Hello,

We equip rough-terrain cranes for a contractor who strengthens road bridges against earthquakes. His crews guide heavy steel brackets onto the anchors at the top of each pier by hand. We want a crane attachment with a robotic arm that carries a bracket up, sets it over its anchors and starts the upper nuts, worked from our own control stand on the ground. We expect to buy two a year.

The brackets weigh up to 1,000 kg. The largest is 1,200 mm wide and 1,380 mm high, with sixteen 36 mm holes for M30 anchors, eight of them above its shelf. The shelf has a free hole of 110 mm. Shelves differ, so the supports under them must be adjustable from 350 to 950 mm over their outer edges.

The crane can't aim closely. From its middle position the attachment must move the bracket 600 mm forward and to either side, lift it 400 mm at 25 mm/s or more, and turn it 10 degrees about each axis. The operator must notice when it touches an anchor. Neither a power failure nor an emergency stop may let it drop, and there must be a stop button on each side.

The boom head is 330 mm wide and has two 60 mm cross pins, 731 mm apart. The bracket must stay plumb over 50 degrees of boom angle. Without a bracket the attachment may weigh 2,500 kg, and its working centre may lie 4.2 m in front of the pins. The crane supplies 200 V three-phase at 30 A, and the connected load may be 9.6 kW. It all works outdoors, in rain.

Parts and shop work should stay under EUR 180,000 each.

Regards

**Design reasoning**

## What 1,000 kg does when it hangs out in front

A bracket stands in front of whatever holds it. With the holder that I need, its centre lies 830 mm ahead of the moving platform's centre. I allow 700 mm of level travel for the 600 asked. Three load cases follow:

- **Platform:** 9.81 kN at 0.83 m is a tilting moment of 8.1 kN·m.
- **Levelling hinge**, 850 mm behind the base's centre: 9.81 × (0.85 + 0.70 + 0.83) = 23 kN·m from the bracket. The platform's own 700 kg or so add at most 6.9 × 1.55 = 11 kN·m.
- **One side of the support**, with the platform 350 mm forward and 600 sideways: (9.81 × 2.22 + 6.9 × 1.39) × 1.21 = 38 kN·m in one girder at its heel, and about 40 with the deck.

## Choosing the layout

| Question | Options | Choice and reason |
|---|---|---|
| Moving the bracket about six axes | large jointed arm; stacked slides; six legs | Six legs. An arm's first joint would hold 9.81 × 1.53 = 15 kN·m. Each stacked slide would carry the full tilting moment and all the stages above it. Legs only push and pull, so one load cell in each measures the contact |
| Keeping it plumb | hang it freely; drive the hinge | Driven hinge. A free deck would tilt each time the platform moved its load |
| Carrying the deck | from above; from below | From below, on a fork, so that nothing stands over the bracket |
| Leg motor | in line; across the foot | Across. In line, gearbox, motor and cap would add 60 + 130 + 62 = 252 mm to a leg that is 1,300 mm when shut |
| Holding the bracket | magnets alone; magnets and a peg | Both. Magnets let go without current; a 104 mm peg in the shelf's hole doesn't |
| Starting nuts | purpose-built gantry; bought arm | Bought seven-axis arm. Two machines a year can't pay for developing one |

## Six legs of 500 mm stroke

The lower joints lie on a radius of 718 mm and the upper ones on 546 mm. In the middle each leg leans 367 mm, so 1,300 to 1,800 mm of length gives √(1800² − 367²) − √(1300² − 367²) = 515 mm of lift.

Each leg has a 32 × 10 ball screw and a 1 kW servo motor of 3.2 N·m. The gearing is 5:1 planetary, 1:1 spur and 3:1 bevel, 15:1 in all. Taking 66 % efficiency, the thrust is 3.2 × 15 × 0.66 × 2π / 0.010 = 19.9 kN. I estimate that the worst leg needs 18 kN with a bracket 600 mm forward or to one side; the rating is 19.6 kN. At 3,000 rpm a leg moves 33 mm/s.

The spur stage is three steel gears. A belt there could tear between brake and load. The brake gives 5 N·m, and 19.6 kN needs 19,600 × 0.010 / 2π / 15 = 2.1 N·m.

The drive stops at 45 kN. Screw (47 kN) and load cell (50 kN) stand that, and so does each joint's pair of needle cups (33 kN each). A stock square tube only guides the rod: thrust goes from the screw's taper rollers straight into the foot. Past its limit switch, the ball nut meets a collar on the screw itself, so tube and head never take the drive's force.

## Fork, jib and levelling

Two box girders of 6 mm plate form the fork. At the lowest straight they are 190 wide and 222 deep, with a section modulus of 323,000 mm³: 40 kN·m / 323,000 mm³ = 124 MPa, about a third of S355's yield.

Two bought 80 kN electric cylinders turn the fork about its hinge. Their lever is 0.24 m at its shortest, so they hold 2 × 80 × 0.24 = 38.4 kN·m against the 34 above. The girders hang nearly below the hinge, but deck plates and beams, 280 kg about 0.8 m ahead of it, add 2.2. This margin is thin. With the bracket 350 mm forward and 600 sideways, one girder brings up to (9.81 × 2.03 + 6.9 × 1.20) × 1.21 = 34 kN·m to its own cylinder, which holds 19. The tie between the girders and the deck beams must pass the rest to the other cylinder. That is too much to ask of them under a hanging load, so the cylinders must be of 160 kN: each then holds 160 × 0.24 = 38.4 kN·m, against 34 + 1.1 = 35 from its own side, under a tenth to spare, so the platform's 700 kg must be confirmed first. The legs are also long enough for 600 mm forward and 600 sideways at once: √(918² + 783² + 1320²) = 1,788 mm. There one side brings (9.81 × 2.28 + 6.9 × 1.45) × 1.21 + 1.1 = 40 kN·m, too much even for 160 kN, and I estimate 24 kN in the worst leg, of 19.6 rated. Even 350 mm forward and 600 sideways it needs about 21, so the controller must bar the far corners, wherever a leg or a cylinder would be overloaded. With the same 1.5 kW motors the stronger cylinders level at half the speed, which the crane's boom mustn't outrun. Their trunnion pins, wings and eyes, drawn for 80 kN, must be worked out again, and so must the jib, which one loaded cylinder bends sideways.

Two screwed M30 × 2 stays hold up the jib. I estimate 70 kN in each: 70,000 / 621 mm² = 113 MPa in the thread.

## Gripping brackets of different widths

Two side frames slide on profile rails, and a scissor cross keeps them centred. Pins lock them in 20 mm steps. Each carries a shelf magnet on a ball joint, so the magnet lies flat on a shelf that is out of square. Under it are two small carriages 64 mm apart; the front one takes 4.9 × 57/64 = 4.4 kN of its 11.4. A hand-set M24 spindle below each magnet brings the bracket plumb.

## Reaching the farthest nut

With the nut against the plate, the farthest hole needs the arm's wrist 725 mm from its shoulder axis; the arm has 734. That is with a tool 170 mm long; one more than 16 mm shorter wouldn't reach. I estimate 29 N·m on the shoulder there, of 32 rated.

## Pieces and how they are made

At two machines a year, and at this price, nothing earns a mould or a pattern. Shapes are cut from plate, stock section or block.

| Pieces | Material | Process |
|---|---|---|
| Fork, jib, adapter | S355 | laser, brake, sawn tube; welded |
| Deck plates | S355 | laser |
| Base and top plate, side frames, tracks | 6061-T6 | laser or router, then drilled; rail seats milled |
| Frame under the top plate, base webs | 6063-T6 | sawn box section |
| Yokes, joint blocks | 42CrMo4 | turned and milled |
| Gear block, bearing housing, head, gear case | 6061-T6 | milled |
| Spur gears | 42CrMo4 | turned, hobbed, hardened |
| Rod; piston | S355, chromed; phosphor bronze | ground; turned and milled |
| Guide strips | C45 | sawn bright bar |
| Hoods and their ends | 5052-H32 | laser, brake |

Bought: arm, cylinders, motors, screws, bevel gears, bearings, load cells, magnets, five cameras and the electrical units, except eight small circuit boards. The large hinges run in wrapped bushes; they turn slowly, and roller bearings would only add cost.

## Power, cables and rain

Supply comes to a box on the jib and goes on to a cabinet behind the base. Each leg's three cables pass through the hollow base and reach the leg in a loop. Two spring cables rise through the middle to the holder. Hoods stand on gaskets, with a breather in each hatch and a drain in each floor.

A stop shuts the leg brakes and cuts the arm at once, and the drives 0.3 s later. The magnets stay on.

## Assembly and service

Adapter, jib, stays and fork go together first, then base, legs, top plate, holder and wiring. Each leg is built on the bench and pinned in, so it can be changed whole. Hatches give access to the units with the hoods left on.

## Check against the brief

| Target | Verdict |
|---|---|
| 1,000 kg | to be tested; leg forces are estimates |
| 600 mm forward and sideways | forward met: the legs reach 700, with the platform about 100 above its lowest, and I estimate 14 kN in the worst leg there, of 19.6 rated; sideways missed with 1,000 kg: the legs reach it, but one 80 kN cylinder can't hold its side |
| 400 mm lift at 25 mm/s | met in the middle: 515 mm at 33 mm/s or more |
| 10 degrees about each axis | met at mid-height: turning about any axis moves the upper joints about 546 × sin 10° = 95 mm, and the legs have 250 each way |
| Supports 350 to 950 mm | met: 290 to 1,090 |
| Start the upper nuts | to be tested; the farthest is within reach by 9 mm for the arm without brakes, and must be for one with them |
| Notice contact | to be tested; a load cell in every leg |
| Buyer's control stand | to be tested; a socket on the jib takes its Ethernet and stop pairs, but its protocol must be asked for |
| No drop | missed: one 80 kN cylinder can't hold its side. With stronger ones, and the far corners barred, to be tested under load; spring-applied brakes and the pinned peg are there for it |
| Stop button on each side | met: one in each side wall of the cabinet |
| Boom head and pins | missed: 336 mm between the cheeks and 60.3 mm holes fit, but the holes are √(30² + 730²) = 730.6 mm apart, and their play takes up only 0.3 of the 0.4 missing; they must be redrawn at 731 |
| 50 degrees of boom angle | missed: the hinge is drawn for 58, within the cylinders' stroke, but with the bracket far to one side their load is uneven, and one of 80 kN can't hold its side |
| 2,500 kg | estimated at 2,290 with the 80 kN cylinders, so the stronger pair and its mountings may add 210; to be weighed with them |
| 4.2 m in front of the pins | met: 3.74 m at the worst boom angle |
| 9.6 kW | missed at full output: 6 × 1 + 2 × 1.5 + 0.6 = 9.6 kW leaves nothing over for losses. The motors must be smaller, or the controller cap the input if the buyer agrees to that; the arm with brakes must run on the same 0.6 kW supply |
| 30 A | to be tested: all drives together could draw 54 A, so the controller must hold the sum under 30 |
| Rain | to be tested |
| EUR 180,000 | not costed; bought units, cut plate and stock sections serve it |

The trade-offs I accept:

- Fork and jib stop the rearward travel at about 200 mm.
- At 600 mm to the side, only about 240 mm of lift is left.
- The arm only starts the upper eight nuts. Fitters set the lower eight and tighten all sixteen.

One thing I can't accept: the arm's joints have no brakes, so it sags when a stop cuts its supply, and could strike a fitter at the pier. It must be bought with spring-applied brakes in every joint, and its reach, its current and the 29 N·m on its shoulder worked out again: only 3 N·m is left there for the brakes' weight.

The model below still has the 80 kN cylinders and the arm without brakes. I won't release it for building until both have been replaced.

design.py (build123d, millimetres) builds the pieces and their assembly, and ends with product, the parts list, where each made piece names the folder of its shop programs. Part 1 of 7:

FILE: design.py
"""Six-leg, force-controlled platform that fits steel brackets to bridge piers, with its bracket holder, nut arm and crane attachment.

x points to the pier, z up. The crane holds the blue adapter; the operator's cockpit is a controller of its own.
"""

import math
from bisect import bisect
from itertools import accumulate

from build123d import *


def sin(degrees):
    return math.sin(math.radians(degrees))


def cos(degrees):
    return math.cos(math.radians(degrees))


def polar(radius, angle):
    return radius * cos(angle), radius * sin(angle)


def ring_of(radius, count, first=0):
    return [polar(radius, first + 360 * k / count) for k in range(count)]


def corners(x, y=None):
    y = x if y is None else y
    return [(x, y), (-x, y), (-x, -y), (x, -y)]


def turned_by(point, angle):
    return point[0] * cos(angle) - point[1] * sin(angle), point[0] * sin(angle) + point[1] * cos(angle)


# ---------------------------------------------------------------- Standards

PITCH = {3: 0.5, 4: 0.7, 5: 0.8, 6: 1, 8: 1.25, 10: 1.5, 12: 1.75, 16: 2, 20: 2.5}
CLEARANCE = {3: 3.4, 4: 4.5, 5: 5.5, 6: 6.6, 8: 9, 10: 11, 12: 13.5, 16: 17.5, 20: 22}
COUNTERBORE = {4: 8, 5: 10, 6: 11, 8: 15, 10: 18, 12: 20}
CAP_HEAD = {3: (5.5, 2.5), 4: (7, 3), 5: (8.5, 4), 6: (10, 5), 8: (13, 6), 10: (16, 8), 12: (18, 10), 16: (24, 14), 20: (30, 17)}  # ISO 4762: head, key
NUT = {4: (7, 3.2, 5), 5: (8, 4.7, 6.2), 6: (10, 5.2, 7), 8: (13, 6.8, 9.2)}  # ISO 10511, with a nylon insert: flats, height of the hexagon and in all
CIRCLIP = {17: (16.2, 1, 2.3), 20: (19, 1.2, 2.6), 40: (37.5, 1.75, 4.4), 50: (47, 2, 5.1), 60: (57, 2, 5.8)}  # DIN 471: groove, thickness, width
DRILL_POINT, JIG_POINT = 140, 118
STANDOFF = 8
BOARD_T = 1.6
RUN = 0.04  # play of a running fit, taken off the shaft
PILOT = 0.06  # play of a spigot
PRESS = 0.04  # interference of a press fit
OVERSIZE = 0.07  # of a wrapped bush or a drawn cup as sold; it takes its size from the bore
WELD_PLAY = 0.3  # of a tube or tongue in the plate that it is welded into
# The router breaks the edges of the large aluminium plates that fit its table. Hoods, weldments and small cut pieces are deburred by hand before their coat; that isn't drawn
EDGE_BREAK = 0.4  # made by hand on the plates that fit neither mill nor router
FINE = 1.5  # pitch of glands and breathers
GLAND_BORE = {12: 6.5, 20: 13}

# ---------------------------------------------------------------- The platform's geometry

DECK_Z = 310  # the deck over the fork's heel
BASE_R, BASE_SPREAD, BASE_JOINT_Z = 718, 18, 250  # lower joints: circle, half the angle of a pair, height over the deck
TOP_R, TOP_SPREAD = 546, 12  # upper joints
LEG_SHUT, STROKE = 1300, 500  # between joint centres
PLATFORM_AT = (160, 0, 1670)  # the top plate's underside, from the base's centre on the deck

# ---------------------------------------------------------------- Universal joints

EAR_GAP, EAR_T, LEG_EAR_T, THROAT = 56, 18, 24, 56
EAR_OUT, LEG_EAR_OUT = EAR_GAP / 2 + EAR_T, EAR_GAP / 2 + LEG_EAR_T
PLATE_EAR_R, LEG_EAR_R = 24, 22
YOKE_D, YOKE_H, YOKE_SPIGOT, YOKE_SPIGOT_H, SPIGOT_SEAT = 110, 100, 25, 8, 10
YOKE_BOLTS = corners(22, 36)
MAIN_PIN, CROSS_PIN, PIN_L, CROSS_PIN_L, PIN_GROOVE = 30, 20, 90, 94, (17, 8.4)
JOINT_BUSH = dict(outside=34, length=16, flange=42, wall=2)  # flanged composite bush 30 x 34 x 16
NEEDLE_D, NEEDLE_L = 26, 16  # HN2016
NEEDLE_SEAL_W, NEEDLE_CAP_D, NEEDLE_CAP_T = 4, 32, 2  # a lip seal inside each cup, and a cap with a grease nipple outside
JOINT_BLOCK = (EAR_GAP - 2 * JOINT_BUSH["wall"] - 0.2, EAR_GAP - 0.4, 44)

# ---------------------------------------------------------------- Leg: z from the lower joint's centre, -y outward

FOOT_THROAT, FOOT_FLANGE_D, FOOT_FLANGE_T, FOOT_SPIGOT = 85, 114, 15, 40
FOOT_BOLTS = corners(37, 20)
BLOCK_W, BLOCK_Z, BLOCK_TOP, BLOCK_FLOOR, BLOCK_BORE, BLOCK_CORNER = 116, 125, 235, 155, 102, 8
BLOCK_BOLTS = corners(48)
INPUT_Z = 175  # input shaft, motor and amplifier pod
MODULE, PINION_TEETH, WHEEL_TEETH, BEVEL_FACE, BACKLASH = 2, 16, 48, 14, 0.16
WHEEL_BORE, WHEEL_BACK, WHEEL_HUB, WHEEL_HUB_D = 20, 28, 40, 40  # from the apex
PINION_BACK, PINION_TOE, PINION_NECK = 56, 35.7, 22
LOWER_SEAT, UPPER_SEAT = 244.25, 254.25  # the backs of the two outer rings
LOCK_NUT_D, LOCK_NUT_T = 38, 7  # KM5
HOUSING_FLANGE, HOUSING_SPIGOT, COLLAR_W, COLLAR_CUT, COLLAR_TOP = 20, 10, 98, 14, 350
SCREW_D, LEAD, SCREW_END, SCREW_COLLAR, TIP_D, TIP_L = 32, 10, 950, 38, 20, 20
NUT_D, NUT_Z, NUT_L, NOSE_L, PISTON_THREAD = 56, 300, 80, 18, 48
TUBE_W, TUBE_WALL, TUBE_Z, TUBE_TOP = 80, 5, 300, 950
TUBE_PILOT, TUBE_PLAY, TUBE_LEAD_IN, TUBE_SEAT_R, COLLAR_SEAL_T = 79, 0.1, 1, 6, 3  # both ends are milled square, to line the rod bush up with the screw
STRIP_W, STRIP_T, STRIP_INSET, STRIP_SIDES, STRIP_SCREWS_Z = 14, 6, 5, (0, 90, 180), range(390, 900, 70)  # three guide strips in the tube, each under a row of screws
BREATHER_X, BREATHER_L = 20, 7
PISTON_D, PISTON_L, PISTON_PLAY, SLOT_PLAY, PISTON_LOCKS = 66, 55, 0.5, 0.3, (9, 37)  # the slots' play takes the scatter of the drawn strips, and is 0.015 along the leg
ROD_D, ROD_BORE, ROD_TOP, ROD_CHROME, PLUG_L, PLUG_FLANGE, PLUG_FLATS = 50, 40, 1072, 0.02, 26, 8, 46
ROD_Z = NUT_Z + NUT_L + NOSE_L
# A switch trips 1 past each end of the stroke. Should that fail, the ball nut meets a collar on its own screw: the drive's force closes between these two, and never reaches tube or head
OVERRUN, STOP_THREAD, STOP_PITCH, STOP_PIN, STOP_PIN_Z = 6, 24, 2, 6, 940
SCREW_START, STOP_Z = NUT_Z - OVERRUN, ROD_Z + STROKE + OVERRUN
TRIP_MAGNET, TRIP_ANGLE, TRIP_Z, TRIP_REACH = (10, 4), -50, 392, 10  # in the piston; it works the switches through the tube's wall
LIMIT_SWITCH, LIMIT_HOLES = (18, 20, 8), [(0, -6), (0, 6)]
LIMITS_AT = [(23, TRIP_Z - TRIP_REACH), (23, TRIP_Z + STROKE + TRIP_REACH)]
HEAD_W, HEAD_H, HEAD_SKIRT, ROD_BUSH_D, ROD_BUSH_L, WIPER_D, WIPER_H = 90, 50, 30, 55, 40, 60, 7
SENSOR_D, SENSOR_L, SENSOR_THREAD, SENSOR_STUD, JAM_NUT = 60, 58, 24, 28, (36, 12)
SENSOR_Z = ROD_TOP + PLUG_FLANGE
SENSOR_TOP = SENSOR_Z + SENSOR_L
SWIVEL_D, SWIVEL_THREAD, SWIVEL_Z, SWIVEL_NUT_T, SWIVEL_NUT_L, STUD_HEAD_D, STUD_HEAD_T = 70, 52, 1160, 7, 12, 40, 8
THRUST = dict(bore=25, outside=42, height=11)  # 81105
ROD_YOKE_BRIDGE, STUD_SLOT = 20, (18, 6, 5)
DUCT_W, DUCT_H, DUCT_WALL, DUCT_Z, DUCT_L, DUCT_SCREWS, DUCT_LEAD_Y, LIMIT_LEAD_X = 20, 15, 2, 390, 500, (15, 250, 485), -2.5, 5

# The cross drive: s runs outward from the leg's axis
CARTRIDGE_D, CARTRIDGE_SPIGOT, CARTRIDGE_S, CASE_S = 80, 52, 51, 95
INPUT_BEARING = dict(bore=17, outside=40, width=12)  # 6203
INPUT_BEARINGS_S = (60, CASE_S - 12)
DRIVE_BOLTS = ring_of(35, 4, 45)  # of cartridge and gearbox alike
MOTOR_X, SPUR_TEETH, SPUR_BORE, SPUR_S, SPUR_W, SPUR_KEY = 120, 30, 16, 113, 24, (5, 5, 20)  # three steel gears, so that nothing can slip or tear between brake and screw
IDLER_X, IDLER_HUB_D, IDLER_PIN_L, IDLER_WASHER = MOTOR_X / 2, 38, 55, (20, 35, 1)
CASE_H, CASE_DEPTH, CASE_FLOOR, CASE_POCKET, CASE_LID_T = 96, 51, 14, 82, 6
CASE_RIM = (CASE_H + CASE_POCKET) / 4
CASE_SCREWS = [(MOTOR_X / 2 + side * (MOTOR_X / 2 + CASE_RIM), 0) for side in (-1, 1)] + [(MOTOR_X / 2, side * CASE_RIM) for side in (-1, 1)]
CAP_D, CAP_SEAT, CAP_H, CAP_RECESS = 56, 44, 4, (34, 7)
MOTOR_D, GEARBOX_L, STATOR_L, MOTOR_CAP_L, GEARBOX_PILOT, GEARBOX_RATIO = 80, 60, 130, 62, 60, 5
POD_X, POD_D, POD_H, POD_BORE, POD_DEPTH, POD_FOOT_T, POD_TAIL_L, POD_TAIL_W, POD_TAIL_H, POD_LID_T = -115, 92, 82, 76, 40, 12, 95, 52, 56, 8
POD_BOLTS = [(-49, side * 32) for side in (-1, 1)]
POD_SCREWS = ring_of(42, 3, 90)
TAIL_GLANDS = (-12, 12)  # for the load cell, and for the two limit switches
LEAD_CLAMP, LEAD_CLAMP_BORES, LEAD_CLAMP_X = (20, 50, 24), ((9, 15), (6, -15)), -35  # grips a cable of 9 and one of 6
AMPLIFIER_D, AMPLIFIER_HOLES, POD_GLAND_AT, BRIDGE_PLUG_AT, SIGNAL_PLUG_AT, LIMIT_PLUG_AT = 66, [(0, -26), (0, 26)], (0, 0), (-22, 0), (24, 0), (13, 3.75)

# Taper roller bearing 31305, with the steep cone for thrust
TAPER_BORE = 25  # bore
TAPER_OD = 62  # outside diameter
TAPER_T = 18.25  # width in all, back to back
TAPER_B = 17  # width of the inner ring
TAPER_CW = 13  # width of the outer ring
TAPER_RI = 1.5  # inner ring: corner radius at the back, smallest
TAPER_RO = 1.5  # outer ring: corner radius at the back, smallest
TAPER_ROLLER = 7.6  # roller diameter, middle
TAPER_N = 13  # rollers
TAPER_ANGLE = 28.8  # outer raceway from the axis
TAPER_LEAN = 24.8  # roller axis from the shaft's axis
TAPER_APEX = -40.1  # height where the cones meet
TAPER_S = 54.4  # from there to the roller's middle

# ---------------------------------------------------------------- Crane attachment: side views (x, z) from the base's centre on the deck, anticlockwise

WALL, WALL_BEND = 6, 14  # the girders' plate, and its inside radius
HINGE_AT, HEEL_AT, TRUNNION_AT, EYE_AT, TIE_AT = (-850, 1360), (-3300, 1520), (-2120, 1680), (-815, 1000), (-925, 1015)
FORK_IN, FORK_OUT, FORK_SPLIT = 330, 520, 250
DECK_T, BEAM, BEAM_WALL = 8, 80, 8
TINE_TOP = -DECK_T - BEAM
FORK_BACK = [(-915, 1460), (-1560, 720), (-1560, 10), (-1260, -DECK_Z)]
FORK_SOLE = [FORK_BACK[-1], (-300, -DECK_Z), (780, -140)]
FORK_THROAT = [(780, TINE_TOP), (-1040, TINE_TOP), (-1240, 130), (-1240, 530)]
FORK_CAP = [FORK_THROAT[-1], (-735, 935), (-735, 1460), FORK_BACK[0]]
TIE_D, TIE_WALL, FORK_TIE_WALL = 70, 5, 12
# The ram pushes outside the girder: a doubler in each wall spreads that over sleeve and tie (104 MPa at the ram's peak), and a diaphragm keeps the box square
DOUBLER, DOUBLER_T, DIAPHRAGM_Z = [(-750, 1135, 20), (-1040, 1135, 40), (-1040, 890, 40), (-818, 890), (-750, 945)], 12, 1150
DECK_X, DECK_HALF, REAR_BEAM_X, DECK_SCREWS_Y = (-740, 830), 850, -800, (90, 350, 595, 808)
DECK_STRIP, DECK_STRIP_SCREWS = (25, 6), range(-705, 800, 300)
DECK_PAD_D, DECK_PAD_T, DECK_BOLTS = 176, 20, [(-72, 0), (72, 0)]  # under each foot a pad is welded on a beam
GUSSET_H = 190
DRAIN_D, DRAINS_X, TINE_END_INSET = 12, (-1230, -340), 3  # at both ends of the girder's lowest straight
BIG_PIN, BIG_PIN_PLAY, BIG_HEAD, BIG_HEAD_T, SLEEVE_D, BIG_BUSH_D, BIG_BUSH_L = 60, 0.2, 100, 15, 100, 65, 40
JIB_IN, JIB_OUT = 200, 300
JIB_TOP = [(-800, 1440), (-985, 1500), (-1860, 1995), (-2415, 2055), (-2635, 1750), (-3250, 1640)]
JIB_BOTTOM = [(-3190, 1410), (-2370, 1490), (-1690, 1570), (-1150, 1420), (-900, 1260)]
JIB_NOSE, JIB_HEEL = [(-745, 1260, 80), (-745, 1422, 40)], [(-3390, 1615, 70), (-3390, 1425, 70)]
JIB_SLEEVE_Y, THRUST_RING_T, RING_PLAY, CLIP_SHIMS = (193, 315), 5, 0.1, 2  # rings and shims take up what welding leaves, 4 each way
JIB_TIES = [(-3080, 1540), (-2300, 1800), (-1720, 1740)]
JIB_DECK = (120, 620)  # the plate between the two girders, along their top from its second corner
LUGS_AT = [(1, 0.12), (1, 0.85), (2, 0.85)]  # lifting lugs: which straight of the top, and how far along it
LUG_W, LUG_H, LUG_T, LUG_HOLE = 150, 90, 12, 30
CYLINDER_Y, CYLINDER_STROKE, BARREL_D, BARREL_L, RAM_D, EYE_W, EYE_SHIM = 620, (-290, 110), 130, 930, 90, 70, 2
TRUNNION_CASE, DRIVE_BOX, DRIVE_BOX_AT, END_COVER_L = (270, 300, 170), (500, 520, 190), (-450, 0, 40), 70  # the cylinder's gear case, and its motor's case behind that
TRUNNION_PIN, WING_H, WING_T, CHEEK_T = 40, 380, 10, 20
TRUNNION_FLANGE, TRUNNION_RING, SPOT_FACE = (96, 12), (70, 3), (98, 1.5)  # diameter and thickness
WING_TIP, WING_ROOT, WING_TONGUE = (-110, 60), (-380, -50), (-340, -50)  # along the cylinder, from its trunnion
CHEEK_FACE = TRUNNION_CASE[1] / 2 + TRUNNION_RING[1] + CHEEK_T
CHEEK_Y = (CYLINDER_Y - CHEEK_FACE, CYLINDER_Y + CHEEK_FACE - CHEEK_T)
STAY_ENDS, STAY_Y, STAY_D, STAY_PIN, STAY_EYE_D, STAY_EYE_W, STAY_SPACER = ((-3440, 2290), (-1900, 1930)), 147.5, 30, 50, 90, 40, (51, 60)
STAY_PITCH, STAY_THREAD_L, STAY_ENGAGED, STAY_SHANK_L, STAY_NUT, COUPLING_L = 2, 70, 40, 110, (46, 15), 90  # each stay is two rods M30 x 2, screwed into a coupling and two eyes
STAY_SLEEVE_D, STAY_DOUBLER_D, PIN_CAP_D, PIN_CAP_T = 80, 120, 70, 8
ADAPTER_Y, ADAPTER_T = 168, 20
ADAPTER = [(-3650, 2345, 40), (-3690, 2190, 40), (-3610, 1760, 200), (-3680, 1450, 60), (-3450, 1375, 60), (-3190, 1415, 60), (-3140, 1660, 40), (-3320, 1790, 100), (-3405, 2150, 100), (-3365, 2345, 50)]
BOOM_PINS = [(-3600, 2240), (-3570, 1510)]
ADAPTER_WEB, ADAPTER_WEB_T, ADAPTER_WEB_BEND = [(-3540, 2330), (-3420, 1700), (-3450, 1420)], 10, 25
POWER_BOX, POWER_BOX_AT, POWER_BOX_W, POWER_FLOOR_T = [(0, 0), (440, 0), (360, 330), (0, 340)], 140, 500, 8  # on the rearmost straight of the jib's top, and how far along it
STRAP_X, STRAP_H, STRAP_BOLTS = (60, 390), 70, [(110, -38), (340, -38)]  # the floor's two straps lie on the jib's sides, and are bolted through the girders
SHEET_T, SHEET_BEND, HOOD_FOOT, HOOD_SCREW_PITCH = 2, 3, 25, 125
FOOT_GASKET_T, HOOD_LIFT, FOOT_GASKET_LAP = 2, 1.6, 6  # each hood stands on rubber all round, and squeezes it by a fifth
HATCHES = {"Hatch": (400, 170), "Power lid": (430, 290)}  # their openings
HATCH_T, HATCH_LAP, HATCH_SCREW_LAP, HATCH_SCREW_PITCH = 3, 24, 16, 110
GASKET_W, GASKET_T, HATCH_LIFT, RIVET_NUT_HOLE = 10, 6, 4, 7  # a hatch seats on the rivet nuts' heads, which squeezes its foam by 2, a third; midway between two screws 1.7 of that is left
LUG_RING_T, LUG_WIRE_AT = 1, (22, 0, 3.4)

# ---------------------------------------------------------------- Base and cabinet

FOOT_D, FOOT_H, FOOT_SUNK, FOOT_SOLE_T, FOOT_PILOT, BOLT_ACCESS_D = 116, 80, 50, 16, 24, 27
BASE_T, BASE_MARGIN, WEB_H, WEB_W, WEB_WALL, BASE_TOP_T, BASE_TOP_FLATS = 20, 125, 80, 40, 3, 8, 610
BASE_TOP_Z = FOOT_H + BASE_T + WEB_H
POST_H = BASE_JOINT_Z - YOKE_H - FOOT_H - BASE_T
WEB_R, WEB_BOLTS, WEB_HOLES, WEB_SLEEVE = BASE_TOP_FLATS - WEB_W / 2, (-250, 0, 250), (-150, -90, 90, 150), (9, 14)
WEB_COVER, WEB_COVER_T, WEB_COVER_SCREWS = (440, 64), 3, [(x, y) for x in range(-200, 201, 100) for y in (-26, 26)]
CABLE_PORT_R, CABLE_PORT_D, ENTRY_D, WEB_PORT_D = 430, 50, 38, 36
BUNDLE = [(9, (5, -4)), (6, (7.5, 4.5)), (5, (2.7, 9.5))]  # power and brake, encoder, force signal: diameter, and place in a hole that two legs share
RISERS = [(9, 20, 15), (6, 12, -15)]  # power with the stop pair, and network, up to the holder: diameter, gland and y
TRIM_W, TRIM_T, TRIM_Z, TRIM_INSET = 14, 3, 292, 16
CABINET = [(-720, 0), (-880, 500), (-1100, 500), (-1190, 310), (-1190, 0)]  # from the shelf's top
CABINET_W, SHELF_T, SHELF_X = 540, 10, (-1220, -620)
SHELF_Z = FOOT_H + BASE_T + SHELF_T
SHELF_BOLTS = [(-640, y) for y in (-220, -75, 75, 220)]
DRIVE_HOLES, SLIM_HOLES, DRIVES_AT = [(-92, 0), (92, 0)], [(-50, 0), (50, 0)], [(-1060, 76 * (k - 2.5)) for k in range(6)]
UNITS = {  # size, fixing holes, length of the terminal strip
    "Servo drive": ((170, 60, 170), DRIVE_HOLES, 52), "Inverter": ((170, 110, 150), DRIVE_HOLES, 90), "Supply": ((110, 60, 160), [(0, -40), (0, 40)], 52),
    "Contactor": ((75, 65, 95), [(0, -42), (0, 42)], 54), "Breaker": ((75, 65, 75), [(0, -42), (0, 42)], 54), "Controller": ((100, 125, 90), [(0, -72), (0, 72)], 100),
    "Battery": ((150, 190, 95), [(0, -104), (0, 104)], 80), "Network switch": ((100, 125, 45), [(0, -72), (0, 72)], 100), "Tilt sensor": ((40, 50, 25), [(0, -32), (0, 32)], 24),
    "Mains fuses": ((86, 48, 90), SLIM_HOLES, 44), "Control fuses": ((86, 36, 90), SLIM_HOLES, 32), "Inverter fuses": ((48, 86, 75), [(0, -50), (0, 50)], 44), "Safety relay": ((86, 24, 100), SLIM_HOLES, 20),
    "Remote outputs": ((86, 36, 60), SLIM_HOLES, 32), "Brake resistor": ((165, 40, 25), DRIVE_HOLES, 30), "Terminal block": ((86, 30, 35), SLIM_HOLES, 18)}
TERMINAL_WAYS, TERMINAL_PITCH = 12, 6.2
SHELF_UNITS = {"Supply": (-890, -214), "Mains fuses": (-892, -140), "Control fuses": (-892, -92), "Terminal block": (-892, -55), "Safety relay": (-892, -23), "Controller": (-900, 73), "Contactor": (-900, 205),
               "Breaker": (-800, 205), "Tilt sensor": (-785, -215)}
BRAKE_BOARD_AT, SHELF_DRAIN = (-790, 0), (-1172, 0)
SWITCH_BOARD, SWITCH_BOARD_HOLES = (70, 130), corners(30, 60)
BOARD_SUPPLY_AT, BOARD_COMMAND_AT, BOARD_OUTPUTS_AT = (26, 40), (26, -20), [(-26, 18 * (k - 2.5)) for k in range(6)]

# ---------------------------------------------------------------- Top plate and holder: from the centre of the top plate's underside

TOP_X, TOP_HALF, TOP_T = (-600, 590), 620, 20  # the box has a floor of its own, so that this plate fits the router
BEARER, BEARER_HALF, BEARERS_X, STRINGER_Y = (50, 100, 4), 560, (-430, 450), 295  # a frame of box tube under the plate: 1000 kg sink the magnets 1.5 as drawn, and 4 at most
BEARER_BOLTS, STRINGER_BOLTS, BOLT_WINDOW_D = range(-540, 541, 120), range(-325, 336, 110), 18
EDGE_X, EDGE_W, EDGE_SEAT, EDGE_SCREWS = (-410, 590), 30, 13, (-380, -100, 200, 480)
BOX = [(-480, 0), (-480, 207), (-530, 227), (-785, 217), (-815, 0)]  # from its floor's top
BOX_FLOOR_X, BOX_FLOOR_T, BOX_FLOOR_BOLTS = (-845, -452), 8, [(x, y) for x in (-575, -505) for y in (300, 520)]
BOX_W, BOX_TAPER, BOX_REAR_W, BOX_BAR = 1220, 14, 1040, (50, 6, 570)  # it narrows toward the rear
BOX_UNITS = {"Battery": (-690, 340), "Terminal block": (-690, -108), "Safety relay": (-690, -146), "Remote outputs": (-690, -200), "Network switch": (-690, -330), "Control fuses": (-690, -440)}
MAGNET_BOARD_AT, BOX_DRAIN = (-690, 160), (-790, 0)
FLOOR_GLANDS = {"right mast": (-720, -72), "arm network": (-720, -42), "arm power": (-720, 48), "left mast": (-720, 76), "mast": (-660, 0)}  # with the risers' two between them
RISER_X, COIL_R, COIL_PITCH, COIL_Z = -720, 45, 100, (300, 1500)  # the risers are spring cables: 3.6 m of each, in twelve turns between base and top plate
WIDE_RAIL = dict(width=23, height=22, top=40, gap=5.5, across=48, along=84, holes=35, length=1200, pitch=60, screw=6, sunk=9)  # size 25
DEEP_RAIL = dict(width=15, height=15, top=28, gap=4.3, across=34, along=61, holes=26, length=430, pitch=60, screw=4, sunk=5.3)  # size 15
RAILS_X, RAIL_SEAT, RAIL_SEAT_PLAY = (-300, 450), 2, 0.5  # both seats are milled in one set-up, and each rail is pushed against the rear shoulder of its own
FRAME_Y, FRAME_RANGE, FRAME_T = 475, (95, 495), 20  # the magnets' outer rims are then 290 to 1090 apart
SHOE_L, SHOE_W, SHOE_H, SHOE_FLOOR, SHOE_SEAT, SHOE_BOLTS, SHOE_BOLT_Z = 90, 60, 55, 20, 13, (-32, 32), 40
CARRIAGES_Y, FRONT_SHOE_L = ((0,), (-50, 38)), 126  # under each frame, outward: on the rear rail, and on the front one
BRACE_FOOT, BRACE_TIP, BRACE_TOP, BRACE_T, BRACE_BOLTS = 80, 30, 705, 15, (150, 290, 380, 600, 680)
INDEX_PIN, INDEX_PITCH, PIN_HOLE, INDEX_HOLE, PIN_BOSS_D, WIDTH_PIN_AT, DEPTH_PIN_X = 10, 20, 10.2, 10.5, 22, (40, -50), -52  # width and depth are set by pins
SHOE_Z = TOP_T - RAIL_SEAT + WIDE_RAIL["top"]
FRAME_Z, FRAME_TOP, SLOPE, SLOPE_X, FRAME_HEEL_X = SHOE_Z + SHOE_FLOOR, 975, 60, -440, -395
SLOPE_L = (FRAME_TOP - FRAME_Z) / sin(SLOPE)
FRAME = [(FRAME_HEEL_X, FRAME_Z), (520, FRAME_Z), (520, 690, 40), (595, 905, 30), (850, 905, 10), (850, FRAME_TOP), (SLOPE_X + SLOPE_L * cos(SLOPE), FRAME_TOP),
         (FRAME_HEEL_X, FRAME_Z + (FRAME_HEEL_X - SLOPE_X) * sin(SLOPE) / cos(SLOPE))]
FRAME_WINDOWS = [[(-160, 270, 25), (350, 270, 25), (400, 340, 25), (400, 565, 25), (-10, 565, 25), (-160, 330, 25)], [(130, 760, 20), (360, 760, 20), (380, 880, 20), (200, 880, 20)]]
FRAME_GRID, FRAME_GRID_D = 70, 9
FRAME_COVER, FRAME_COVER_T, FRAME_COVER_AT, FRAME_COVER_SCREWS = (180, 130), 3, (285, 660), corners(78, 53)
RIB_W, RIB_T, RIB_INSET = 22, 8, 36
TRACK_T, TRACK_Y, TRACK_OVER, TRACK_IN, TRACK_SCREWS = 10, (-18, 50), 20, 26, range(120, 1001, 220)
CROSS_AT, CROSS_HALF, CROSS_W, CROSS_T, CROSS_GAP = 535, 480, 44, 8, 1  # along the slope; half a bar between its pins
PIVOT_D, ROLLER, TRACK_PLAY = 20, dict(bore=8, inner=12.5, outside=22, width=7), 0.3  # 608: near full width a plain stud would lock in its slot
COLUMN_X, COLUMN, STRUT, SEAT_Z, SEAT_T, SEAT_X, POST_FOOT_T, POST_FOOT_X = 135, (80, 60, 4), (40, 60, 3), 815, 15, (-25, 200), 12, (-250, 230)
POST_FOOT_BOLTS = [(x, y) for x in (-220, 0, 205) for y in (-44, 44)]
DEEP_RAIL_X, MAGNET_X, BUFFER_D, BUFFER_H, MAGNET_D, MAGNET_H, MAGNET_SEAT_T = 605, 780, 20, 40, 100, 43, 25
MAGNET_SEAT_X, SEAT_LUG, SEAT_LUG_GAP = (-90, 40), (32, 10), FRAME_T + 2 * RIB_T + 3
# Each magnet stands on a ball joint, so it lies flat on a shelf that is out of square, and brings no moment. 1000 kg put 4.4 kN on the front carriage of each pair
DEPTH_CARRIAGES, BALL_D, BALL_NECK, BALL_Z, BALL_MOUTH, BALL_JOINT_H, BALL_TILT = (-57, 7), 20, 12, 15.5, 9, 29, 12.5
PUSHER_Z, PUSHER_D, PUSHER_BARREL, PUSHER_X, PAD_D, PAD_H, GUIDE_X, GUIDE, GUIDE_BORE_Y = 475, 40, 45, 726, 70, 35, 470, (80, 76, 90), 42
GUIDE_BOLTS, LEVER_STUD = corners(27, 33), 20
# A spindle M24 x 2 sets the bracket plumb, and locks itself. With the shelf magnets right back, 1000 kg press on each with 2.8 kN; fully out it buckles at 35
REACH_D, REACH_PITCH, REACH_HEAD, REACH_FLATS, REACH_RELIEF = 24, 2, (30, 20), 24, (21, 5)
REACH_OUT, REACH_NUT_L, PUSHER_BORE, LARGE_WASHER = 250, 40, 30, (9, 28, 3)
BRACKET_X, BRACKET, BRACKET_Z, BRACKET_SHELF_Z = 860, (1200, 1380, 32), 280, 1100
# A peg stands in the hole of the bracket's shelf, and keeps it on the holder without the magnets. Its beam slides through a saddle on each frame; another bracket takes another tongue
PEG_BEAM_X, PEG_BEAM, PEG_BEAM_HALF, SADDLE, SADDLE_PLAY, SADDLE_FOOT = 300, (60, 40), 530, (80, 60), 0.3, (20, 10)
PEG_X, PEG_D, PEG_TOP, PEG_CONE, TONGUE_W, TONGUE_T, TONGUE_BOLTS = 590, 104, 1160, 8, 110, 20, corners(18, 38)
PEG_SPIGOT, PEG_SPIGOT_L, PEG_PLAY = 60, 25, 0.4  # a pin across the tongue keeps it in
PEG_STAND_T, PEG_STAND_FOOT, PEG_STAND_BOLTS = 15, 640, [(-15, 0), (15, 0)]
BEAM_SHIMS, BEAM_SHIM_T, BEAM_FLOAT_D = 2, 2, 13  # the saddles place the beam; shims and wide holes take up what welding leaves of the stand, 2.5 each way
RACK_X, RACK_OUT, RACK_T, RACK_SCREWS, NUT_PEGS = (100, 230), 145, 8, (115, 215), [(x, y) for x in (132, 198) for y in (50, 116)]  # eight M30 nuts for the arm, four on each frame
NUT_PEG_D, NUT_PEG_H = 25, 20
STALK_D, STALK_WALL, STALK_BORE, BOOM_D, BOOM_WALL, MAST_FOOT_T, MAST_GROMMET_D = 25, 3, 16, 16, 2, 15, 33
MAST_AT, MAST_L, SIDE_MAST_AT, SIDE_MAST_L, MAST_COLLAR_Z = (-560, 0), 1240, (-325, 775), 1075, (670, 480)
OUTRIGGER_AT, OUTRIGGER, OUTRIGGER_L, OUTRIGGER_BOLTS, OUTRIGGER_POST, OUTRIGGER_POST_L = (380, 150), (60, 50), 850, corners(18, 13), 805, 580  # from the frame's outer face
BOOM_L, BOOM_BACK, BOOM_RISE = 600, 165, 16  # the cameras end 48 short of the bracket's back
CLAMP_HOLES = (-32, 32)

ARM_AT, ARM_FOOT_BOLTS = (COLUMN_X, 0, SEAT_Z + SEAT_T), corners(42)
ARM_LINKS, ARM_POSE = (156, 128, 210, 210, 208, 106, 106, 62), (0, -80, 0, 116, 0, 54, 0)
ARM_LIMITS = (360, 128, 360, 147, 360, 120, 360)
ARM_R, WRIST_R, ARM_SEAM = 46, 36, 0.5
# With a tool of this length the arm reaches all eight holes over the bracket's shelf, and starts their nuts; the fitters set the lower eight, and torque all
SPINDLE_BOLTS, SPINDLE_D, SPINDLE_FLANGE_T, SPINDLE_L, SOCKET_L, SOCKET_HEX_L, SOCKET_BORE = ring_of(25, 4, 45), 20, 6, 75, 95, 30, 34


# ---------------------------------------------------------------- Modelling aids

UP = (Align.CENTER, Align.CENTER, Align.MIN)
DOWN = (Align.CENTER, Align.CENTER, Align.MAX)


def level(z, up=1):
    """A face at height z that looks up or down; x stays x."""
    return Plane((0, 0, z), x_dir=(1, 0, 0), z_dir=(0, 0, up))


def facing(origin, normal, x=None):
    return Plane(origin, x_dir=x or ((0, 1, 0) if abs(Vector(normal).normalized().X) > 0.9 else (1, 0, 0)), z_dir=normal)


def outline(points, rounded=True):
    """A face through corners (x, y); a third number rounds that corner, or chamfers it."""
    edges, path = [], []
    for before, here, after in zip([points[-1], *points], points, [*points[1:], points[0]]):
        corner = Vector(*here[:2])
        back, on = (Vector(*before[:2]) - corner).normalized(), (Vector(*after[:2]) - corner).normalized()
        size = here[2] if len(here) > 2 else 0
        half = back.get_angle(on) / 2
        reach = size * cos(half) / sin(half) if rounded else size
        middle = corner + (back + on).normalized() * (size / sin(half) - size) if size and rounded else None
        path.append((corner + back * reach, middle, corner + on * reach))
    for (start, middle, end), following in zip(path, [*path[1:], path[0]]):
        if (end - start).length > 1e-6:
            edges.append(Edge.make_line(start, end) if middle is None else Edge.make_three_point_arc(start, middle, end))
        if (following[0] - end).length > 1e-6:
            edges.append(Edge.make_line(end, following[0]))
    face = Face(Wire(edges))
    return face if face.normal_at().Z > 0 else -face


def panel(size, radius, grow=0):
    return outline([(*p, radius + grow) for p in corners(size[0] / 2 + grow, size[1] / 2 + grow)])


def half_section(*points):
    """The section of a turned piece through (diameter, z); a third number chamfers that corner."""
    return Plane.XZ * outline([(p[0] / 2, *p[1:]) for p in points], rounded=False)


def sleeve(bore, outside, start, end, edge=0):
    return half_section((bore, start, edge * bool(bore)), (outside, start, edge), (outside, end, edge), (bore, end, edge * bool(bore)))


def cut_holes(face, points, *steps, point=False, lead_in=0, angle=DRILL_POINT):
    """Holes into a face, each through the steps (diameter, depth), with the drill's point and a chamfer at the mouth if asked."""
    shape, top = [(0, 0)], 0
    for d, depth in steps:
        shape += [(d, -top), (d, -depth)]
        top = depth
    if lead_in:
        shape[1:2] = [(steps[0][0] + 2 * lead_in, 0), (steps[0][0], -lead_in)]
    cutter = Solid.revolve(half_section(*shape, (0, -top - point * steps[-1][0] / 2 * cos(angle / 2) / sin(angle / 2))), 360, Axis.Z)
    add([cutter.moved(face.location * Pos(*p)) for p in points], mode=Mode.SUBTRACT)


def tap_holes(face, points, size, depth, through=False):
    """Tapped holes; a blind one is drilled three pitches deeper than its thread."""
    if through:
        cut_holes(face, points, (size, depth))
    else:
        cut_holes(face, points, (size, depth), (tap_drill(size), depth + 3 * PITCH[size]), point=True)


def fine_holes(face, points, size, depth, through=0):
    """Tapped for a gland or a breather; the tap drill goes on into the hollow behind."""
    cut_holes(face, points, (size, depth), *[(size - FINE, through)] * (through > depth))


def tap_drill(size):
    return round(size - PITCH[size] + 0.01, 1)


def bolt_holes(face, points, size, depth, sunk=0):
    """Clearance holes, counterbored to the depth sunk."""
    cut_holes(face, points, *([(COUNTERBORE[size], sunk)] if sunk else []), (CLEARANCE[size], depth))


def plate(face, thickness, holes=(), windows=(), edge=0):
    """A flat piece from z = 0 up; holes are (diameter, places). edge: a chamfer round outline and windows, on both faces."""
    with BuildPart() as piece:
        with BuildSketch():
            add(face)
            for window in windows:
                add(window, mode=Mode.SUBTRACT)
            for d, places in holes:
                with Locations(*places):
                    Circle(d / 2, mode=Mode.SUBTRACT)
        extrude(amount=thickness)
        if edge:
            chamfer([rim for side in piece.faces().filter_by(Axis.Z) for rim in side.edges() if not rim.is_closed], edge)
    return piece.part


def turned(*points):
    """A piece that is all one revolve."""
    with BuildPart() as piece:
        revolve(half_section(*points), Axis.Z)
    return piece.part


def ring(bore, outside, start, end, edge=0):
    with BuildPart() as piece:
        revolve(sleeve(bore, outside, start, end, edge), Axis.Z)
    return piece.part


def box_section(width, height, wall):
    with BuildSketch() as section:
        RectangleRounded(width, height, 2 * wall)
        RectangleRounded(width - 2 * wall, height - 2 * wall, wall, mode=Mode.SUBTRACT)
    return section.sketch


def key_seat(face, width, length, depth):
    """Cuts a round-ended seat along the face's x."""
    with BuildSketch(face) as seat:
        SlotOverall(length, width - PRESS)
    extrude(seat.sketch, -depth, mode=Mode.SUBTRACT)


# ---------------------------------------------------------------- Standard parts


def make_cap_screw(size, length):
    head, key = CAP_HEAD[size]
    tip = min(0.6, 0.12 * size)
    with BuildPart() as screw:
        revolve(half_section((0, -length), (size, -length, tip), (size, 0), (head, 0), (head, size, size / 10), (0, size)), Axis.Z)
        with BuildSketch(level(size)):
            RegularPolygon(key / 2, 6, major_radius=False)
        extrude(amount=-0.55 * size, mode=Mode.SUBTRACT)
    return screw.part


def make_set_screw(size, length):
    with BuildPart() as screw:
        revolve(half_section((0, -length), (size, -length, 0.6), (size, 0), (0, 0)), Axis.Z)
        with BuildSketch():
            RegularPolygon(size / 4, 6, major_radius=False)
        extrude(amount=-0.52 * size, mode=Mode.SUBTRACT)
    return screw.part


def hexagon_nut(bore, flats, height):
    with BuildPart() as nut:
        with BuildSketch():
            RegularPolygon(flats / 2, 6, major_radius=False)
            Circle(bore / 2, mode=Mode.SUBTRACT)
        extrude(amount=height)
    return nut.part


def make_nut(size):
    flats, hexagon_h, height = NUT[size]
    with BuildPart() as nut:
        add(hexagon_nut(size, flats, hexagon_h))
        revolve(half_section((size, hexagon_h), (0.94 * flats, hexagon_h), (0.8 * flats, height), (size, height)), Axis.Z)
    return nut.part


def make_key(width, height, length):
    with BuildPart() as key:
        with BuildSketch():
            SlotOverall(length, width)
        extrude(amount=height)
    return key.part


def make_circlip(shaft):
    groove, thickness, width = CIRCLIP[shaft]
    with BuildPart() as clip:
        with BuildSketch():
            Circle(groove / 2 + width)
            with Locations(*[(side * 0.9 * width, -groove / 2 - 0.7 * width) for side in (-1, 1)]):
                Circle(0.7 * width)
            Circle(groove / 2, mode=Mode.SUBTRACT)
            Rectangle(0.5 * width, shaft, align=(Align.CENTER, Align.MAX), mode=Mode.SUBTRACT)
        extrude(amount=thickness)
    return clip.part


def make_gland(size):
    """Nylon gland, thread to -z."""
    with BuildPart() as gland:
        revolve(half_section((GLAND_BORE[size], -8), (size, -8), (size, 5), (size + 3, 5), (size + 3, size + 10, 2), (GLAND_BORE[size], size + 10)), Axis.Z)
        with BuildSketch():
            RegularPolygon(size / 2 + 2, 6, major_radius=False)
            Circle(0.4 * size, mode=Mode.SUBTRACT)
        extrude(amount=4)
    return gland.part


def make_grease_nipple():
    """DIN 71412 A, M6."""
    with BuildPart() as nipple:
        add(hexagon_nut(2.5, 7, 3))
        revolve(half_section((2.5, -5.5), (6, -5.5, 0.6), (6, 3), (4.9, 4.4), (4.9, 5.8), (6.5, 6.8), (6.5, 7.9), (3.2, 10.5), (0, 10.5), (0, 3), (2.5, 3)), Axis.Z)
    return nipple.part


def make_breather():
    """M12 x 1.5, with a membrane under its cap."""
    with BuildPart() as breather:
        add(hexagon_nut(7, 17, 4))
        revolve(half_section((7, -BREATHER_L), (12, -BREATHER_L, 0.6), (12, 4), (16, 4), (16, 8, 1.5), (0, 8), (0, 4), (7, 4)), Axis.Z)
    return breather.part


def make_standoff():
    """M3, male below and female above."""
    with BuildPart() as post:
        with BuildSketch():
            RegularPolygon(5.5 / 2, 6, major_radius=False)
        extrude(amount=STANDOFF)
        Cylinder(1.5, 6, align=DOWN)
        cut_holes(level(STANDOFF), [(0, 0)], (3, 6))
    return post.part


# ---------------------------------------------------------------- Universal joints: origin at the centre, the main pin along x, the cross pin along y


def ear(radius, length):
    """The side view of an ear that reaches from the pin toward +y."""
    return outline([(-radius, length), (-radius, -radius, radius), (radius, -radius, radius), (radius, length)])


def pin_bore(axis, d, out):
    """Both ears bored in line, with a lead-in at each outer face."""
    for side in (1, -1):
        cut_holes(facing(Vector(axis) * side * out, Vector(axis) * side), [(0, 0)], (d, out - EAR_GAP / 2), lead_in=0.5)


YOKE_FOOT = [(YOKE_D, YOKE_H, 1), (YOKE_SPIGOT - PILOT, YOKE_H), (YOKE_SPIGOT - PILOT, YOKE_H + YOKE_SPIGOT_H, 1), (0, YOKE_H + YOKE_SPIGOT_H)]


def make_plate_yoke():
    """Stands on the base or hangs under the top plate; its foot lies toward +z."""
    with BuildPart() as yoke:
        revolve(half_section((0, THROAT), (YOKE_D, THROAT, 3), *YOKE_FOOT), Axis.Z)
        for x in (EAR_GAP / 2, -EAR_OUT):
            extrude(Plane.YZ.offset(x) * ear(PLATE_EAR_R, THROAT), EAR_T)
        pin_bore((1, 0, 0), JOINT_BUSH["outside"], EAR_OUT)
        tap_holes(level(YOKE_H), YOKE_BOLTS, 12, 24)
    return yoke.part


def leg_ears(throat, length):
    """The fork of a leg's yoke, its bridge toward +z."""
    with BuildPart() as fork:
        extrude(Plane.XZ * ear(LEG_EAR_R, length), LEG_EAR_OUT, both=True)
        extrude(Plane.YZ * outline([(-EAR_GAP / 2, -THROAT), (EAR_GAP / 2, -THROAT), (EAR_GAP / 2, throat, 11), (-EAR_GAP / 2, throat, 11)]), LEG_EAR_R, both=True, mode=Mode.SUBTRACT)
        pin_bore((0, 1, 0), NEEDLE_D, LEG_EAR_OUT)
    return fork.part


FOOT_FLANGE = [(FOOT_FLANGE_D, BLOCK_Z, 1), (FOOT_SPIGOT - PILOT, BLOCK_Z), (FOOT_SPIGOT - PILOT, BLOCK_Z + 5, 1), (0, BLOCK_Z + 5)]


def make_foot_yoke():
    flange = BLOCK_Z - FOOT_FLANGE_T
    with BuildPart() as yoke:
        add(leg_ears(FOOT_THROAT, flange))
        revolve(half_section((0, flange), (FOOT_FLANGE_D, flange), *FOOT_FLANGE), Axis.Z)
        bolt_holes(level(BLOCK_Z), FOOT_BOLTS, 8, FOOT_FLANGE_T)
    return yoke.part


SWIVEL_MOUTH = LEG_SHUT - SWIVEL_Z  # from the upper joint's centre
SWIVEL_FLOOR = SWIVEL_MOUTH - SWIVEL_NUT_L - 2 * THRUST["height"] - STUD_HEAD_T
SWIVEL_RELIEF, SWIVEL_LOCK = SWIVEL_MOUTH - SWIVEL_NUT_L - 5, SWIVEL_MOUTH - 7
SWIVEL_HUB = [(SWIVEL_D + 2, THROAT + ROD_YOKE_BRIDGE), (SWIVEL_D, THROAT + ROD_YOKE_BRIDGE + 1), (SWIVEL_D, SWIVEL_MOUTH, 1), (SWIVEL_THREAD, SWIVEL_MOUTH), (SWIVEL_THREAD, SWIVEL_RELIEF), (THRUST["outside"] + 0.1, SWIVEL_RELIEF, 0.5),
              (THRUST["outside"] + 0.1, SWIVEL_FLOOR), (THRUST["bore"] + 1, SWIVEL_FLOOR), (THRUST["bore"] + 1, SWIVEL_FLOOR - 3), (0, SWIVEL_FLOOR - 3)]


def make_rod_yoke():
    """Its hub holds the swivel's two thrust bearings."""
    hub = THROAT + ROD_YOKE_BRIDGE
    with BuildPart() as yoke:
        add(leg_ears(THROAT, hub))
        revolve(half_section((0, hub), *SWIVEL_HUB), Axis.Z)
        tap_holes(facing((SWIVEL_D / 2, 0, SWIVEL_LOCK), (1, 0, 0)), [(0, 0)], 6, 11, through=True)
    return yoke.part


def make_joint_block():
    length, width, height = JOINT_BLOCK
    with BuildPart() as block:
        Box(length, width, height)
        fillet(block.edges().filter_by(Axis.X), 6)
        cut_holes(facing((length / 2, 0, 0), (1, 0, 0)), [(0, 0)], (MAIN_PIN, length), lead_in=0.5)
        cut_holes(facing((0, width / 2, 0), (0, 1, 0)), [(0, 0)], (CROSS_PIN, width), lead_in=0.5)
    return block.part


def make_main_pin():
    """The cross pin passes through it; a set screw in its end locks the two."""
    with BuildPart() as pin:
        revolve(sleeve(0, MAIN_PIN - RUN, -PIN_L / 2, PIN_L / 2, 1), Axis.Z)
        cut_holes(facing((0, MAIN_PIN / 2, 0), (0, 1, 0)), [(0, 0)], (CROSS_PIN, MAIN_PIN))
        tap_holes(level(PIN_L / 2), [(0, 0)], 8, PIN_L / 2, through=True)
    return pin.part

def make_cross_pin():
    """The set screw's tip stands in its groove."""
    d, (groove, width), end = CROSS_PIN - 0.02, PIN_GROOVE, CROSS_PIN_L / 2
    return turned((0, -end), (d, -end, 1), (d, -width / 2), (groove, -width / 2), (groove, width / 2), (d, width / 2), (d, end, 1), (0, end))


def make_joint_bush():
    wall, body, outside = JOINT_BUSH["wall"], JOINT_BUSH["length"] - JOINT_BUSH["wall"], JOINT_BUSH["outside"] + OVERSIZE
    return turned((MAIN_PIN, -body), (outside, -body, 0.5), (outside, 0), (JOINT_BUSH["flange"], 0), (JOINT_BUSH["flange"], wall), (MAIN_PIN, wall, 0.5))


def make_needle_bearing():
    return ring(CROSS_PIN, NEEDLE_D + OVERSIZE, 0, NEEDLE_L, 0.5)


def make_needle_seal():
    """As sold: the case oversize, the lip undersize. Old grease leaves under the lip."""
    case, lip = NEEDLE_D + 0.2, CROSS_PIN - 0.4
    return turned((CROSS_PIN + 2, 0), (case, 0, 0.3), (case, NEEDLE_SEAL_W, 0.3), (CROSS_PIN + 2, NEEDLE_SEAL_W), (lip, 1))


def make_needle_cap():
    """Closes an ear over its cup. A screw in place of the nipple jacks it out."""
    plug, depth = NEEDLE_D + 0.07, LEG_EAR_T - NEEDLE_SEAL_W - NEEDLE_L
    with BuildPart() as cap:
        revolve(half_section((0, -depth), (plug, -depth, 0.5), (plug, 0), (NEEDLE_CAP_D, 0), (NEEDLE_CAP_D, NEEDLE_CAP_T, 0.5), (0, NEEDLE_CAP_T)), Axis.Z)
        tap_holes(level(NEEDLE_CAP_T), [(0, 0)], 6, NEEDLE_CAP_T + depth, through=True)
    return cap.part


# ---------------------------------------------------------------- Leg: gear block, screw, tube and rod, all drawn in the leg's own frame with the rod shut

FRONT = Plane((0, -BLOCK_W / 2, INPUT_Z), x_dir=(1, 0, 0), z_dir=(0, -1, 0))  # the gear block's outer face
NIPPLE_SEAT = facing((-BLOCK_W / 2, 0, INPUT_Z + 12), (-1, 0, 0))  # feeds the bevel wheel's teeth
BREATHER_SEAT = facing((BREATHER_X, TUBE_W / 2, COLLAR_TOP + 20), (0, 1, 0))  # for the litre of air that the rod moves; unscrewed, it lets a grease nozzle reach the screw

CLAMP_SEAT = facing((LEAD_CLAMP_X, BLOCK_W / 2, INPUT_Z), (0, 1, 0))
HEAD_LOW, HEAD_TOP = TUBE_TOP - HEAD_SKIRT, TUBE_TOP + HEAD_H
COLLAR_SCREW_Z, HEAD_SCREW_Z = (TUBE_Z + COLLAR_TOP) / 2, (HEAD_LOW + TUBE_TOP) / 2
STRIP_HOLES_Z = (COLLAR_SCREW_Z, *STRIP_SCREWS_Z, HEAD_SCREW_Z)


def flank(angle, width):
    """A side of a square about the leg's axis; its y runs along the leg."""
    return Plane((*polar(width / 2, angle), 0), x_dir=(*polar(1, angle + 90), 0), z_dir=(*polar(1, angle), 0))


def tube_seat(width, floor, mouth, screw_z):
    """Cuts the pocket for one end of the tube, with its lead-in, and the holes for its three screws."""
    face = level(mouth, math.copysign(1, mouth - floor))
    extrude(face * panel((TUBE_PILOT, TUBE_PILOT), TUBE_SEAT_R), -abs(mouth - floor), mode=Mode.SUBTRACT)
    extrude(face.offset(-TUBE_LEAD_IN) * panel((TUBE_PILOT, TUBE_PILOT), TUBE_SEAT_R), TUBE_LEAD_IN, taper=-45, mode=Mode.SUBTRACT)
    for angle in STRIP_SIDES:
        bolt_holes(flank(angle, width), [(0, screw_z)], 5, (width - TUBE_PILOT) / 2)


def make_gear_block():
    with BuildPart() as block:
        with BuildSketch(level(BLOCK_Z)):
            RectangleRounded(BLOCK_W, BLOCK_W, BLOCK_CORNER / 2)
        extrude(amount=BLOCK_TOP - BLOCK_Z)
        cut_holes(level(BLOCK_TOP), [(0, 0)], (BLOCK_BORE, BLOCK_TOP - BLOCK_FLOOR), lead_in=1)
        tap_holes(level(BLOCK_TOP), BLOCK_BOLTS, 8, 18)
        cut_holes(level(BLOCK_Z, -1), [(0, 0)], (FOOT_SPIGOT, 6), lead_in=0.5)
        tap_holes(level(BLOCK_Z, -1), FOOT_BOLTS, 8, 17)
        cut_holes(FRONT, [(0, 0)], (CARTRIDGE_SPIGOT, 18), lead_in=0.5)
        tap_holes(FRONT, DRIVE_BOLTS, 6, 18)
        tap_holes(FRONT, POD_BOLTS, 6, 16)
        tap_holes(NIPPLE_SEAT, [(0, 0)], 6, 8, through=True)
        tap_holes(CLAMP_SEAT, [(0, 0)], 6, 13)
    return block.part


def collar_outline():
    return outline([(x, y, COLLAR_CUT) for x, y in corners(COLLAR_W / 2)], rounded=False)


def make_bearing_housing():
    """Carries the screw's two taper rollers back to back; the tube stands in its collar."""
    low = BLOCK_TOP - HOUSING_SPIGOT
    with BuildPart() as housing:
        revolve(half_section((0, low), (BLOCK_BORE - PILOT, low, 1), (BLOCK_BORE - PILOT, BLOCK_TOP), (0, BLOCK_TOP)), Axis.Z)
        with BuildSketch(level(BLOCK_TOP)):
            RectangleRounded(BLOCK_W, BLOCK_W, BLOCK_CORNER / 2)
        extrude(amount=HOUSING_FLANGE)
        extrude(level(BLOCK_TOP) * collar_outline(), COLLAR_TOP - BLOCK_TOP)
        tube_seat(COLLAR_W, TUBE_Z, COLLAR_TOP, COLLAR_SCREW_Z)
        cut_holes(level(TUBE_Z), [(0, 0)], (TAPER_OD - PRESS, TUBE_Z - UPPER_SEAT), (TAPER_OD - 8, TUBE_Z - LOWER_SEAT), lead_in=0.5)
        cut_holes(level(low, -1), [(0, 0)], (TAPER_OD - PRESS, LOWER_SEAT - low), lead_in=0.5)
        bolt_holes(level(BLOCK_TOP + HOUSING_FLANGE), BLOCK_BOLTS, 8, HOUSING_FLANGE)
    return housing.part


def make_collar_seal():
    """Stretched round the tube and glued on the collar: rain runs off over it"""
    return plate(collar_outline(), COLLAR_SEAL_T, windows=[panel((TUBE_W, TUBE_W), 2 * TUBE_WALL, -0.4)])


def make_taper_outer_ring():
    slope = math.tan(math.radians(TAPER_ANGLE))
    with BuildPart() as ring:
        Cylinder(TAPER_OD / 2, TAPER_CW, align=(Align.CENTER, Align.CENTER, Align.MIN))
        fillet(ring.edges().filter_by(GeomType.CIRCLE).sort_by(Axis.Z)[0], TAPER_RO)
        Cone(0.04 - TAPER_APEX * slope, 0.04 + (TAPER_CW - TAPER_APEX) * slope, TAPER_CW, align=(Align.CENTER, Align.CENTER, Align.MIN), mode=Mode.SUBTRACT)
    return ring.part


def make_taper_inner_ring():
    half = math.radians(TAPER_ANGLE - TAPER_LEAN)  # the roller's own taper
    slope = math.tan(math.radians(TAPER_LEAN) - half)
    long = 0.68 * TAPER_B
    low, high = TAPER_T - 0.87 * TAPER_B, TAPER_T - 0.19 * TAPER_B  # the raceway lies between two ribs
    r_low, r_high = (low - TAPER_APEX) * slope + 0.05, (high - TAPER_APEX) * slope + 0.05
    cage = (TAPER_BORE + TAPER_OD) / 4 + 0.2 * TAPER_ROLLER
    flare = 0.41 * TAPER_B * math.tan(math.radians(TAPER_LEAN))
    with BuildPart() as ring:
        with Locations((0, 0, (low + high) / 2)):
            Cone(cage - flare, cage + flare, 0.82 * TAPER_B)
            Cone(cage - flare - 0.12 * TAPER_ROLLER, cage + flare - 0.12 * TAPER_ROLLER, 0.82 * TAPER_B, mode=Mode.SUBTRACT)
        with Locations(*[Rot(0, 0, 360 * k / TAPER_N) * Pos(0, 0, TAPER_APEX) * Rot(0, TAPER_LEAN, 0) * Pos(0, 0, TAPER_S) for k in range(TAPER_N)]):
            Cone((TAPER_S - long / 2) * math.tan(half), (TAPER_S + long / 2) * math.tan(half), long)
        with BuildSketch(Plane.XZ):
            Polygon((TAPER_BORE / 2, TAPER_T - TAPER_B), (r_low + 0.12 * TAPER_ROLLER, TAPER_T - TAPER_B), (r_low + 0.12 * TAPER_ROLLER, low), (r_low, low), (r_high, high),
                    (r_high + 0.35 * TAPER_ROLLER, high), (r_high + 0.35 * TAPER_ROLLER, TAPER_T), (TAPER_BORE / 2, TAPER_T), align=None)
        revolve(axis=Axis.Z)
        fillet(ring.edges().filter_by(GeomType.CIRCLE).group_by(Axis.Z)[-1].sort_by(SortBy.RADIUS)[0], TAPER_RI)
    return ring.part


def bevel_teeth(teeth, mate, first):
    """All that lies inside the flanks of a straight bevel gear: a fluted cone from the apex along +z, with a tooth at the angle first."""
    pitch_angle = math.atan2(teeth, mate)
    cone = MODULE * math.hypot(teeth, mate) / 2
    pitch = MODULE * teeth / 2 / math.cos(pitch_angle)  # of the spur gear on the back cone
    base = pitch * cos(20)
    involute = lambda r: math.sqrt(max(r, base) ** 2 / base**2 - 1) - math.acos(base / max(r, base))
    heights = (-1.25, -0.9, -0.5, 0, 0.5, 1) if teeth < mate else (-1.25, 0, 1)
    flank = []
    for h in heights:
        half = ((math.pi * MODULE - BACKLASH) / 4 / pitch + involute(pitch) - involute(pitch + h * MODULE)) / math.cos(pitch_angle)
        flank.append((cone * math.tan(pitch_angle + math.atan(h * MODULE / cone)), math.degrees(half)))
    star = [polar(r, first + 360 * k / teeth + side * half) for k in range(teeth) for side in (-1, 1) for r, half in flank[::-side]]
    return Solid.make_loft([Wire.make_polygon([(x * f, y * f, cone * f) for x, y in star]) for f in (0.05, 1.3)], ruled=True)


def bevel_blank(teeth, mate, bore, hub, back, end, front=None):
    """The turned blank: toe, face and back cone, then the hub."""
    pitch_angle = math.degrees(math.atan2(teeth, mate))
    cone = MODULE * math.hypot(teeth, mate) / 2
    on = lambda along, up: (2 * (along * sin(pitch_angle) + up * cos(pitch_angle)), along * cos(pitch_angle) - up * sin(pitch_angle))
    toe = 1 - BEVEL_FACE / cone
    toe_root, toe_tip, heel_tip, heel_root = on(cone * toe, -1.6 * MODULE), on(cone * toe, 1.2 * MODULE), on(cone, 1.2 * MODULE), on(cone, -2 * MODULE)
    front = front or toe_root[1]
    return half_section((bore, front), (toe_root[0], front), toe_tip, heel_tip, heel_root, (heel_root[0], back), (hub, back), (hub, end), (bore, end))


def make_bevel_wheel():
    with BuildPart() as wheel:
        revolve(bevel_blank(WHEEL_TEETH, PINION_TEETH, WHEEL_BORE, WHEEL_HUB_D, WHEEL_BACK, WHEEL_HUB), Axis.Z)
        add(bevel_teeth(WHEEL_TEETH, PINION_TEETH, -90 + 180 / WHEEL_TEETH), mode=Mode.INTERSECT)
        with Locations((WHEEL_BORE / 2, 0, 0)):
            Box(2 * 2.8, 6, 3 * WHEEL_HUB, mode=Mode.SUBTRACT)
    return wheel.part


JOURNAL_Z, COLLAR_Z = INPUT_Z + WHEEL_HUB, UPPER_SEAT + TAPER_T
LOCK_NUT_Z = LOWER_SEAT - TAPER_T - LOCK_NUT_T
WHEEL_KEY_Z, TIP_CLIP_Z = JOURNAL_Z - 13, SCREW_END + TIP_L + 0.3


def make_ball_screw():
    end, (groove, clip, _) = JOURNAL_Z - 26, CIRCLIP[TIP_D]
    with BuildPart() as screw:
        revolve(half_section((0, end), (WHEEL_BORE + PRESS, end, 1), (WHEEL_BORE + PRESS, JOURNAL_Z), (TAPER_BORE, JOURNAL_Z, 1), (TAPER_BORE, LOCK_NUT_Z + LOCK_NUT_T + 1), (TAPER_BORE + 0.02, LOCK_NUT_Z + LOCK_NUT_T + 1),
                             (TAPER_BORE + 0.02, COLLAR_Z), (SCREW_COLLAR, COLLAR_Z), (SCREW_COLLAR, SCREW_START),
                             (SCREW_D, SCREW_START), (SCREW_D, STOP_Z, 1), (STOP_THREAD, STOP_Z), (STOP_THREAD, SCREW_END, 1), (TIP_D, SCREW_END),
                             (TIP_D, TIP_CLIP_Z), (groove, TIP_CLIP_Z), (groove, TIP_CLIP_Z + clip + 0.1), (TIP_D, TIP_CLIP_Z + clip + 0.1), (TIP_D, TIP_CLIP_Z + 5, 1), (0, TIP_CLIP_Z + 5)), Axis.Z)
        key_seat(Plane((WHEEL_BORE / 2, 0, WHEEL_KEY_Z), x_dir=(0, 0, 1), z_dir=(1, 0, 0)), 6, 20, 3.5)
        cut_holes(flank(0, SCREW_COLLAR), [(0, STOP_PIN_Z)], (STOP_PIN, SCREW_COLLAR))
    return screw.part
